Labs that buy our autosampler vials keep asking for something to stand them in while they fill, cap and label, then carry to the instrument or the fridge. I'd like us to make a 48-place vial rack. The same places must take the 2 mL vial (11.6 mm body, 11 mm cap, 32 mm tall capped, about 4 g full) and the 4 mL vial (14.7 mm body, cap up to 15.3 mm, 45 mm tall capped, about 10.5 g full). Every vial should stick out at least 10 mm so gloved fingers can pinch it. If a small one gets knocked, it should stand itself up again, and caps mustn't hit each other.

Keep it within 300 mm long for fridge shelves, 105 mm wide so one hand can span it, and 32 mm tall empty for shallow drawers. 160 g at most. Full of 4 mL vials and held by its ends, it shouldn't sag more than 1 mm. Empty racks should stack, slide no more than 1 mm either way, and lift straight apart. Full racks get stacked two high in the fridge, always with one vial size. It'll be washed in warm detergent, wiped with 70% ethanol or dilute bleach, stood in water baths, and autoclaved empty at 121 °C for 20 minutes, again and again. Water has to drain out, and it mustn't rock on the bench afterwards.

Plan on 30,000 a year, and aim for about €2 each to make, packed. We're a mid-size labware firm: toolroom, sheet-metal corner, moulding presses, thermoforming, CNC milling and turning, printers for short runs, and an assembly and packing room. We have the usual outside suppliers for castings, wire goods, extrusions, rubber and fasteners.

The designer's answer:

**One well for two vials**

The loads are small. Forty-eight 4 mL vials at 10.5 g weigh 5 N. The hard parts are the loose fit of the small vial, the autoclave and the price.

The 4 mL vial sets the bore. I take 15.5 mm at the mouth, with 0.5° of draft, so 19 mm down it is 15.17 mm. That leaves a 14.7 mm body nearly 0.5 mm of total play at the floor. A hole close round the 2 mL vial would hold it better but shut out the larger one. Loose inserts would mean 48 more pieces to wash and lose.

The 11.6 mm vial therefore stands loosely, and depth has to control its lean. It stops when its heel meets one wall and its side meets the mouth opposite: 11.6 cos θ + 18.4 tan θ = 15.35, so θ is about 12.5°. I put its centre of mass about 15.3 mm up, and it has a 0.5 mm heel radius, so it balances at atan(5.3/14.8), about 20°. Below that, its weight brings it back. A 12 mm well would let it lean about 22°, and it would stay there. At 19 mm deep, the 2 mL vial still stands 32 − 19 = 13 mm above the deck. A 24 mm well would leave only 8 mm to pinch.

**Forty-eight places within a hand's width**

At full lean the edge of a 2 mL cap reaches 3.7 + 32 sin 12.5° − 0.3 = 10.3 mm from the well's axis. Two vials leaning towards each other need 20.6 mm of pitch. I use 21.5 mm.

That pitch decides the array. Even at 20.6 mm, with the outer wells hard against a 2 mm wall, six across needs 5 × 20.6 + 19.5 = 122.5 mm, over the 105 mm limit. Sixteen along needs 328.5 mm, over 300 mm. Four by twelve fits, at 94 × 266 mm.

A solid block with bored wells is the simplest body. Trimmed to 84 × 256 × 20.5 mm it still holds about 270 cm³ of plastic, or 245 g in polypropylene, so it fails on mass. Two perforated plates on posts could be light, but they need joining, and the joints hold dirt. I choose a 2 mm deck with a 2 mm skirt round it and 48 separate cups hanging from the deck. Cup walls are 1.6 mm and floors 1.5 mm. The cups stand 2.8 mm apart at the deck and about 3 mm from the skirt, so the underside is one connected space that rinses out.

The volume is about 31 cm³ of deck, 29 of skirt and 95 of cups. At 0.905 g/cm³, and with the pegs and inside radii, that makes about 141 g.

**Material and process**

Polypropylene melts near 160 °C and stands up to detergent, ethanol and dilute bleach. High-density polyethylene melts near 130 °C, too close to the autoclave. Polycarbonate takes the heat, but the same volume weighs 186 g. I specify a heat-stabilised grade because the autoclaving is repeated.

Thermoforming has the cheaper tool. But each 462 mm² square of sheet must also cover 925 mm² of well wall, so 2 mm sheet thins to 0.7 mm on average, and 48 drains must still be punched. At 30,000 a year and €2, I choose injection moulding in one piece, with a straight pull and no slides. One cavity on a 40-second cycle needs about 330 press hours a year, so a second cavity isn't worth buying.

The tool asks for 1° of draft on the skirt and 0.5° on the cups and polished bores. The finger notches open downwards, so they need no slide.

The plastic shrinks onto 48 well pins in the fixed half, which would try to keep the rack. A bead 0.15 mm high round the outside of each cup holds it in the moving half. While the pins fill the cups, the beads can't give way. Once the pins are out, the beads strip at 0.15/9.3 = 1.6% strain.

A single central gate would leave 141 mm to the far corners. Six gates, each in the middle of four wells, cut that to 73 mm, which lowers the pressure and evens the packing. Each sits in a 0.5 mm dimple with a pad beneath. I accept six short sprues, snipped off and drilled below the surface in a jig, to keep the feed simple. The drill leaves 1.4 mm of plastic under its point.

**Water out, fingers in**

Each floor has a 6 mm drain. Even pushed fully to one side, a 2 mL vial still covers the hole and stands flat. The cups end 0.5 mm above the bench, so the rack stands on its skirt alone. Water leaves under the skirt through a notch in each end wall, 13 mm high and about 65 mm wide at the bench. The notches also take fingertips.

With a closed deck, air would stay trapped above the notches in a water bath. Full of 2 mL vials, with water up to the caps, the rack weighs 333 g, but plastic, air and vials would displace about 155 + 92 + 124 = 371 g, and it would float. So six 5 mm vents go through the deck along its centre line, each in the middle of four wells. Their pins stand in the moving half and pull straight.

**Stacking empty and full**

Four pegs, 4.8 mm across and 4 mm high, stand in the inside corners of the skirt above. Play is 0.4 mm a side, which allows two racks to differ in shrinkage by up to 0.8/262 = 0.3%, though near that limit the skirt's edge rides up to 0.4 mm high on the rounded peg roots. Each peg is cored from below, leaving walls of about 1.4 mm instead of a solid lump that would sink.

Posts tall enough to carry a full rack clear of 2 mL vials would make the rack at least 24 + 9.5 = 33.5 mm tall, over the limit. So a full rack rests on the caps below. Each cup's wall runs on 3 mm past its floor, about 1 mm thick there, and forms a 16.3 mm recess with a 0.5 mm lead-in, which takes the 15.3 mm cap with 0.5 mm a side.

**From press to bench**

Nothing is bought in and nothing is joined. The rack is moulded, freed of its sprues, drilled and cooled flat. After 48 hours its wells are gauged and its stacking is tried, then it is packed. Position numerals are lettering, and I leave them off for now. The user lowers the vials in from above.

**What holds and what is still open**

- Both vials in the same 48 places: met, the 14.7 mm body goes into a bore 15.17 mm at its narrowest, and the 11.6 mm one stands loosely in it.
- Pinch height of 10 mm: met, 13 mm for the 2 mL vial and 26 mm for the 4 mL.
- Knocked vial rights itself: 12.5° against 20° on paper; to be tested with real vials, since friction matters.
- Caps clear of each other: met, 0.9 mm at the worst lean.
- Size: met, 266 × 94 × 28 mm over the pegs, within 300 × 105 × 32 mm.
- Mass: met, 141 g against 160 g.
- Sag of 1 mm: to be tested. Counting only the long walls, 5 × 6.4 × 266³/(384 × 1,300 × 4,608) = 0.26 mm. The end walls above the notches add about 0.2 mm, and I estimate 0.13 mm across the deck.
- Empty stack: met, 0.4 mm of slide each way as drawn and 0.4 + 0.8/2 = 0.8 mm if the upper rack has shrunk 0.3% less, against 1 mm; it is less where the skirt's edge meets the rounded peg roots, and the rack lifts straight off. The upper skirt lands on a flat only 0.4 mm wide, because the deck's rim is rounded. Pushed to one side, one edge rests on the start of that radius.
- Full stack, two high: to be tested. The recesses locate it, but on 2 mL caps it can shift about 4.4 mm each way even with the vials upright. The lower rack needs vials at all four corners.
- Cleaning agents: polypropylene suits them; repeated cycles to be tested.
- Autoclave and no rocking: to be tested, lying flat. If the deck bows down by more than 0.5 mm, cups touch the bench.
- Draining: to be tested. A seated vial covers its drain, and a film may cling in the 0.5 mm gap until the rack is lifted. If wells stay full after a bath, their floors need grooves leading from outside the vial's heel to the drain.
- Water bath: to be tested full, not met empty. The empty rack floats. Full of 2 mL vials, with water up to the caps, it weighs 333 g; with the air let out through the vents, plastic and vials displace about 155 + 124 = 279 g. Seated vials can also trap air in the recesses and drains below them, 48 × 0.67 = 32 cm³, which makes 311 g. It should still stay down, but that is close enough to need trying with filled vials. Empty or less than half full, it still needs a weight on it in a deep bath. That weight isn't in the model yet: either it gets drawn, or the buyer must say whether only full racks go into deep baths.
- Fingertip hold: shallow, because the end cups stand about 5.5 mm behind the outer face. The long sides are the better grip.
- €2: not costed; resin, press time, drilling, packing and a share of the tool have to be added up before release. One piece, one cavity, no slides and no assembly serve it; drilling six sprues works against it.

design.py (build123d, millimetres) builds the pieces and their assembly, and ends with product, the parts list, where each made piece names the folder of its shop programs. Its other words: bodies: what moves as one, the first standing still; joints: a tree, each at 0 in the pose drawn; loose: taken away before the rest moves; stops: copies that meet at the end of a range; order: each copy with the way it comes from, and how far; show: about six seconds of the product at work; prop: only held or worked on; carries: the load of its use; yearly: how many are made in a year; spec: the ratings, loads, sizes and flows of such a product.

FILE: design.py
"""48-place rack for 2 mL and 4 mL vials: one polypropylene moulding."""
from math import radians, tan

from build123d import *


# Deck and skirt
LENGTH, WIDTH, HEIGHT = 266, 94, 24
CORNER_R, RIM_R = 4.5, 1.2
WALL = 2
DRAFT, FINE_DRAFT = 1, 0.5  # degrees; the fine one is for the polished bores and their tubes
BLEND_R = 0.5  # inside corners

# Finger notches in both end walls
NOTCH_WIDE, NOTCH_NARROW, NOTCH_HIGH, NOTCH_R = 59, 31, 13, 8

COLUMNS, ROWS, PITCH = 4, 12, 21.5
WELL_D, WELL_DEPTH, MOUTH_R = 15.5, 19, 0.6
TUBE_WALL, FLOOR_THICK = 1.6, 1.5
TUBE_END = 0.5  # the tubes run on below their floors, to just above the bench
DRAIN_D = 6
RECESS_D, LEAD_IN = 16.3, 0.5  # under each floor; in a loaded stack it takes a cap, up to the 15.3 of a 13-425
BEAD_HIGH, BEAD_WIDE, BEAD_DOWN = 0.15, 2, 3  # a bead round each tube draws the rack off the mould's well pins

# Stacking pegs; they stand in the inside corners of the skirt of the rack above
PEG_D, PEG_HIGH, PEG_R, PEG_DRAFT = 4.8, 4, 0.7, 2
PEG_PLAY = 0.4  # a side, for the shrinkage scatter of two racks
PEG_CORE_D = 2.2

# Six gates, each sunk in a dimple in the middle of four wells
DIMPLE_D, DIMPLE_DEEP = 5, 0.5
SPOT_D, SPOT_DEEP, SPOT_ANGLE = 2.5, 1.1, 118

VENT_D = 5  # through the deck between the wells, to let the air out from under it in a water bath

# The user's capped vial 12x32, a prop for handling
VIAL_D, VIAL_HIGH, VIAL_GRAMS = 11.6, 32, 4
SHOULDER, NECK_D, CAP_D, CAP_HIGH = 22, 8.6, 11, 6
LIFT = WELL_DEPTH + 3  # clear of the deck

UNDER_DECK = HEIGHT - WALL
FLOOR = HEIGHT - WELL_DEPTH
UNDER_FLOOR = FLOOR - FLOOR_THICK
RECESS_DEEP = UNDER_FLOOR - TUBE_END
SPOT_POINT = SPOT_D / 2 / tan(radians(SPOT_ANGLE / 2))
PEG_INSET = WALL + PEG_PLAY + PEG_D / 2
WELLS = GridLocations(PITCH, PITCH, COLUMNS, ROWS).locations
PEGS = GridLocations(WIDTH - 2 * PEG_INSET, LENGTH - 2 * PEG_INSET, 2, 2).locations
GATES = GridLocations(2 * PITCH, 3 * PITCH, 2, 3).locations
VENTS = GridLocations(PITCH, 2 * PITCH, 1, 6).locations
VIAL_AT = Vector(-PITCH / 2, (ROWS - 1) * PITCH / 2, FLOOR)
UPRIGHT = (Align.CENTER, Align.CENTER, Align.MIN)


def lean(height, angle=DRAFT):
    """How far a drafted face moves sideways over a height."""
    return height * tan(radians(angle))


def notch_profile():
    """The finger notch, seen from the end of the rack; it runs on below the skirt's edge."""
    with BuildSketch() as notch:
        Polygon((0, -WALL), (WIDTH / 2, -WALL), (WIDTH / 2, 0), (NOTCH_WIDE / 2, 0), (NOTCH_NARROW / 2, NOTCH_HIGH), (0, NOTCH_HIGH), align=None)
        fillet(notch.vertices().sort_by(Axis.X)[2:4], NOTCH_R)
        mirror(about=Plane.YZ)
    return notch.sketch


def well_tube():
    """The outside of one well, hanging from the deck: puller bead, and the recess for a cap with its lead-in."""
    outer, recess = WELL_D / 2 + TUBE_WALL, RECESS_D / 2
    bead = [(outer - lean(down, FINE_DRAFT) + out, UNDER_DECK - down)
            for down, out in ((BEAD_DOWN + BEAD_WIDE / 2, 0), (BEAD_DOWN, BEAD_HIGH), (BEAD_DOWN - BEAD_WIDE / 2, 0))]
    with BuildPart() as tube:
        with BuildSketch(Plane.XZ) as section:
            Polygon((0, UNDER_FLOOR), (recess - lean(RECESS_DEEP), UNDER_FLOOR), (recess, TUBE_END),
                    (outer - lean(UNDER_DECK - TUBE_END, FINE_DRAFT), TUBE_END), *bead, (outer, UNDER_DECK), (outer + 1, UNDER_DECK),
                    (outer + 1, HEIGHT - WALL / 2), (0, HEIGHT - WALL / 2), align=None)
            for corner in ((recess, UNDER_FLOOR), (outer, UNDER_DECK)):
                fillet(section.vertices().sort_by_distance(corner)[0], BLEND_R)
            chamfer(section.vertices().sort_by_distance((recess, TUBE_END))[0], LEAD_IN)
        revolve(axis=Axis.Z)
    return tube.part


def well_bore():
    """The room in one well: rounded mouth, drafted bore, flat floor and drain."""
    mouth, drain = WELL_D / 2, DRAIN_D / 2
    with BuildPart() as bore:
        with BuildSketch(Plane.XZ) as section:
            Polygon((0, UNDER_FLOOR), (drain - lean(FLOOR_THICK), UNDER_FLOOR), (drain, FLOOR), (mouth - lean(WELL_DEPTH, FINE_DRAFT), FLOOR),
                    (mouth, HEIGHT), (mouth + 1, HEIGHT), (mouth + 1, HEIGHT + 1), (0, HEIGHT + 1), align=None)
            fillet(section.vertices().sort_by_distance((mouth, FLOOR))[0], BLEND_R)
            fillet(section.vertices().sort_by_distance((mouth, HEIGHT))[0], MOUTH_R)
        revolve(axis=Axis.Z)
    return bore.part


def stacking_peg():
    """One peg, blended into the deck at its root."""
    root = PEG_D / 2
    with BuildPart() as peg:
        with BuildSketch(Plane.XZ) as section:
            Polygon((0, HEIGHT - WALL / 2), (root + PEG_PLAY, HEIGHT - WALL / 2), (root + PEG_PLAY, HEIGHT), (root, HEIGHT),
                    (root - lean(PEG_HIGH, PEG_DRAFT), HEIGHT + PEG_HIGH), (0, HEIGHT + PEG_HIGH), align=None)
            fillet(section.vertices().sort_by_distance((root, HEIGHT))[0], PEG_PLAY)
            fillet(section.vertices().sort_by_distance((root, HEIGHT + PEG_HIGH))[0], PEG_R)
        revolve(axis=Axis.Z)
    return peg.part


def make_rack():
    tube, bore, peg, notch = well_tube(), well_bore(), stacking_peg(), notch_profile()
    with BuildPart() as rack:
        # Deck and skirt
        with BuildSketch():
            RectangleRounded(WIDTH, LENGTH, CORNER_R)
        extrude(amount=HEIGHT, taper=DRAFT)
        fillet(rack.edges().group_by(Axis.Z)[-1], RIM_R)
        with BuildPart(mode=Mode.SUBTRACT) as hollow:
            with BuildSketch():
                RectangleRounded(WIDTH - 2 * WALL, LENGTH - 2 * WALL, CORNER_R - WALL)
            extrude(amount=UNDER_DECK, taper=DRAFT)
            fillet(hollow.edges().group_by(Axis.Z)[-1], BLEND_R)

        # Finger notches
        with BuildSketch(Plane.XZ):
            add(notch)
        extrude(amount=LENGTH, both=True, mode=Mode.SUBTRACT)

        # Wells; the moulded position numerals beside them are left off
        with Locations(WELLS):
            add(tube)
            add(bore, mode=Mode.SUBTRACT)

        # Stacking pegs, cored from below with a round-ended pin
        with Locations(PEGS):
            add(peg)
        with BuildPart(mode=Mode.SUBTRACT) as cores:
            with BuildSketch(Plane.XY.offset(UNDER_DECK)):
                with Locations(PEGS):
                    Circle(PEG_CORE_D / 2)
            extrude(amount=PEG_HIGH, taper=PEG_DRAFT)
            fillet(cores.edges().group_by(Axis.Z)[-1], PEG_R)

        # Vents down the middle of the deck
        with BuildSketch(Plane.XY.offset(UNDER_DECK)):
            with Locations(VENTS):
                Circle(VENT_D / 2)
        extrude(amount=2 * WALL, taper=DRAFT, mode=Mode.SUBTRACT)

        # Gate dimples; a pad under each keeps the deck's thickness
        ball = (DIMPLE_D**2 / 4 + DIMPLE_DEEP**2) / (2 * DIMPLE_DEEP)
        with Locations(GATES):
            with Locations((0, 0, HEIGHT - DIMPLE_DEEP + ball)):
                Sphere(ball, mode=Mode.SUBTRACT)
            with Locations((0, 0, HEIGHT - SPOT_DEEP)):
                Cone(0, SPOT_D / 2, SPOT_POINT, align=UPRIGHT, mode=Mode.SUBTRACT)
            with Locations((0, 0, UNDER_DECK - DIMPLE_DEEP)):
                Cone(SPOT_D / 2, DIMPLE_D / 2, DIMPLE_DEEP, align=UPRIGHT)
    return rack.part


def make_vial():
    # Glass, plastic cap and sample as one solid of their joint mass
    body, neck, cap, under_cap = VIAL_D / 2, NECK_D / 2, CAP_D / 2, VIAL_HIGH - CAP_HIGH
    with BuildPart() as vial:
        with BuildSketch(Plane.XZ):
            Polygon((0, 0), (body, 0), (body, SHOULDER), (neck, SHOULDER + body - neck), (neck, under_cap),
                    (cap, under_cap), (cap, VIAL_HIGH), (0, VIAL_HIGH), align=None)
        revolve(axis=Axis.Z)
        fillet(vial.edges().filter_by(GeomType.CIRCLE).sort_by(Axis.Z)[0], BLEND_R)
    return vial.part


if __name__ == "__main__":
    rack, vial = make_rack(), make_vial()
    assembly = Compound(children=[
        Location((0, 0, 0)) * rack,  # Rack-1
        Location(VIAL_AT) * vial,  # Vial-1
    ])

VIAL_WEIGHT = round(VIAL_GRAMS * 9.81 / 1000, 3)  # N; the well doesn't grip, so this is all that the hand feels
RACK_WEIGHT = 1.4  # N, empty
FULL_WEIGHT = round(RACK_WEIGHT + COLUMNS * ROWS * VIAL_WEIGHT, 2)
BY_SIDES = {"grip": "Rack-1", "at": [WIDTH / 2, 0, HEIGHT / 2], "by": [], "source": "worked"}
BY_CAP = {"joint": "vial", "grip": "Vial-1", "at": VIAL_AT + (0, 0, VIAL_HIGH - CAP_HIGH / 2), "hold": "Rack-1", "by": [], "source": "worked"}

product = {
    "name": "48-place rack for 2 mL and 4 mL autosampler vials",
    "yearly": 30000,
    "pieces": {
        "Rack": {"folder": "rack", "material": "PP", "finish": "#ece5d2 plastic"},
        "Vial": {"bought": "2 mL autosampler vial 12 x 32, capped", "prop": True, "material": "glass", "finish": "clear", "grams": VIAL_GRAMS},
    },
    "bodies": {"rack": ["Rack-1"], "vial": ["Vial-1"]},
    # The vial is also free to turn, to shift 1.8 and to lean 12.5 degrees, well short of its balance angle of 20
    "joints": [{"name": "vial", "type": "slide", "on": "rack", "moves": "vial", "at": VIAL_AT, "axis": [0, 0, 1], "range": [0, LIFT], "loose": True}],
    "stops": [{"joint": "vial", "at": 0, "between": ["Vial-1", "Rack-1"]}],
    "order": [{"put": ["Rack-1"]}, {"put": ["Vial-1"], "from": [0, 0, 1], "travel": LIFT}],
    "show": [{"move": {"vial": LIFT}, "seconds": 3}, {"move": {"vial": 0}, "seconds": 3}],
    "carries": [{"on": ["Rack-1"], "newtons": 5}],  # 48 full 4 mL vials
    "spec": {
        "size": [LENGTH, WIDTH, HEIGHT + PEG_HIGH],  # the rack alone
        "mates": [],
        "wetted": ["Rack-1"],
        "meets": ["water", "ethanol", "bleach", "autoclave"],
        "range_c": [-20, 121],
        "acts": [
            {"act": "lift off the stack", "mate": "rack below", "from": 0, "to": PEG_HIGH, "curve": [[0, RACK_WEIGHT], [PEG_HIGH, RACK_WEIGHT]], **BY_SIDES},
            {"act": "vial into well", "from": LIFT, "to": 0, "curve": [[LIFT, -VIAL_WEIGHT], [0, -VIAL_WEIGHT]], **BY_CAP},
            {"act": "lift", "mate": "bench", "from": 0, "to": HEIGHT, "curve": [[0, FULL_WEIGHT], [HEIGHT, FULL_WEIGHT]], **BY_SIDES},  # with 48 vials
            {"act": "tube from hole", "from": 0, "to": LIFT, "curve": [[0, VIAL_WEIGHT], [LIFT, VIAL_WEIGHT]], **BY_CAP},
            {"act": "stack", "mate": "rack below", "from": PEG_HIGH, "to": 0, "curve": [[PEG_HIGH, -RACK_WEIGHT], [0, -RACK_WEIGHT]], **BY_SIDES},
            {"act": "stack loaded", "mate": "vial caps of the rack below", "from": RECESS_DEEP, "to": 0,
             "curve": [[RECESS_DEEP, -FULL_WEIGHT], [0, -FULL_WEIGHT]], **BY_SIDES},
        ],
    },
}
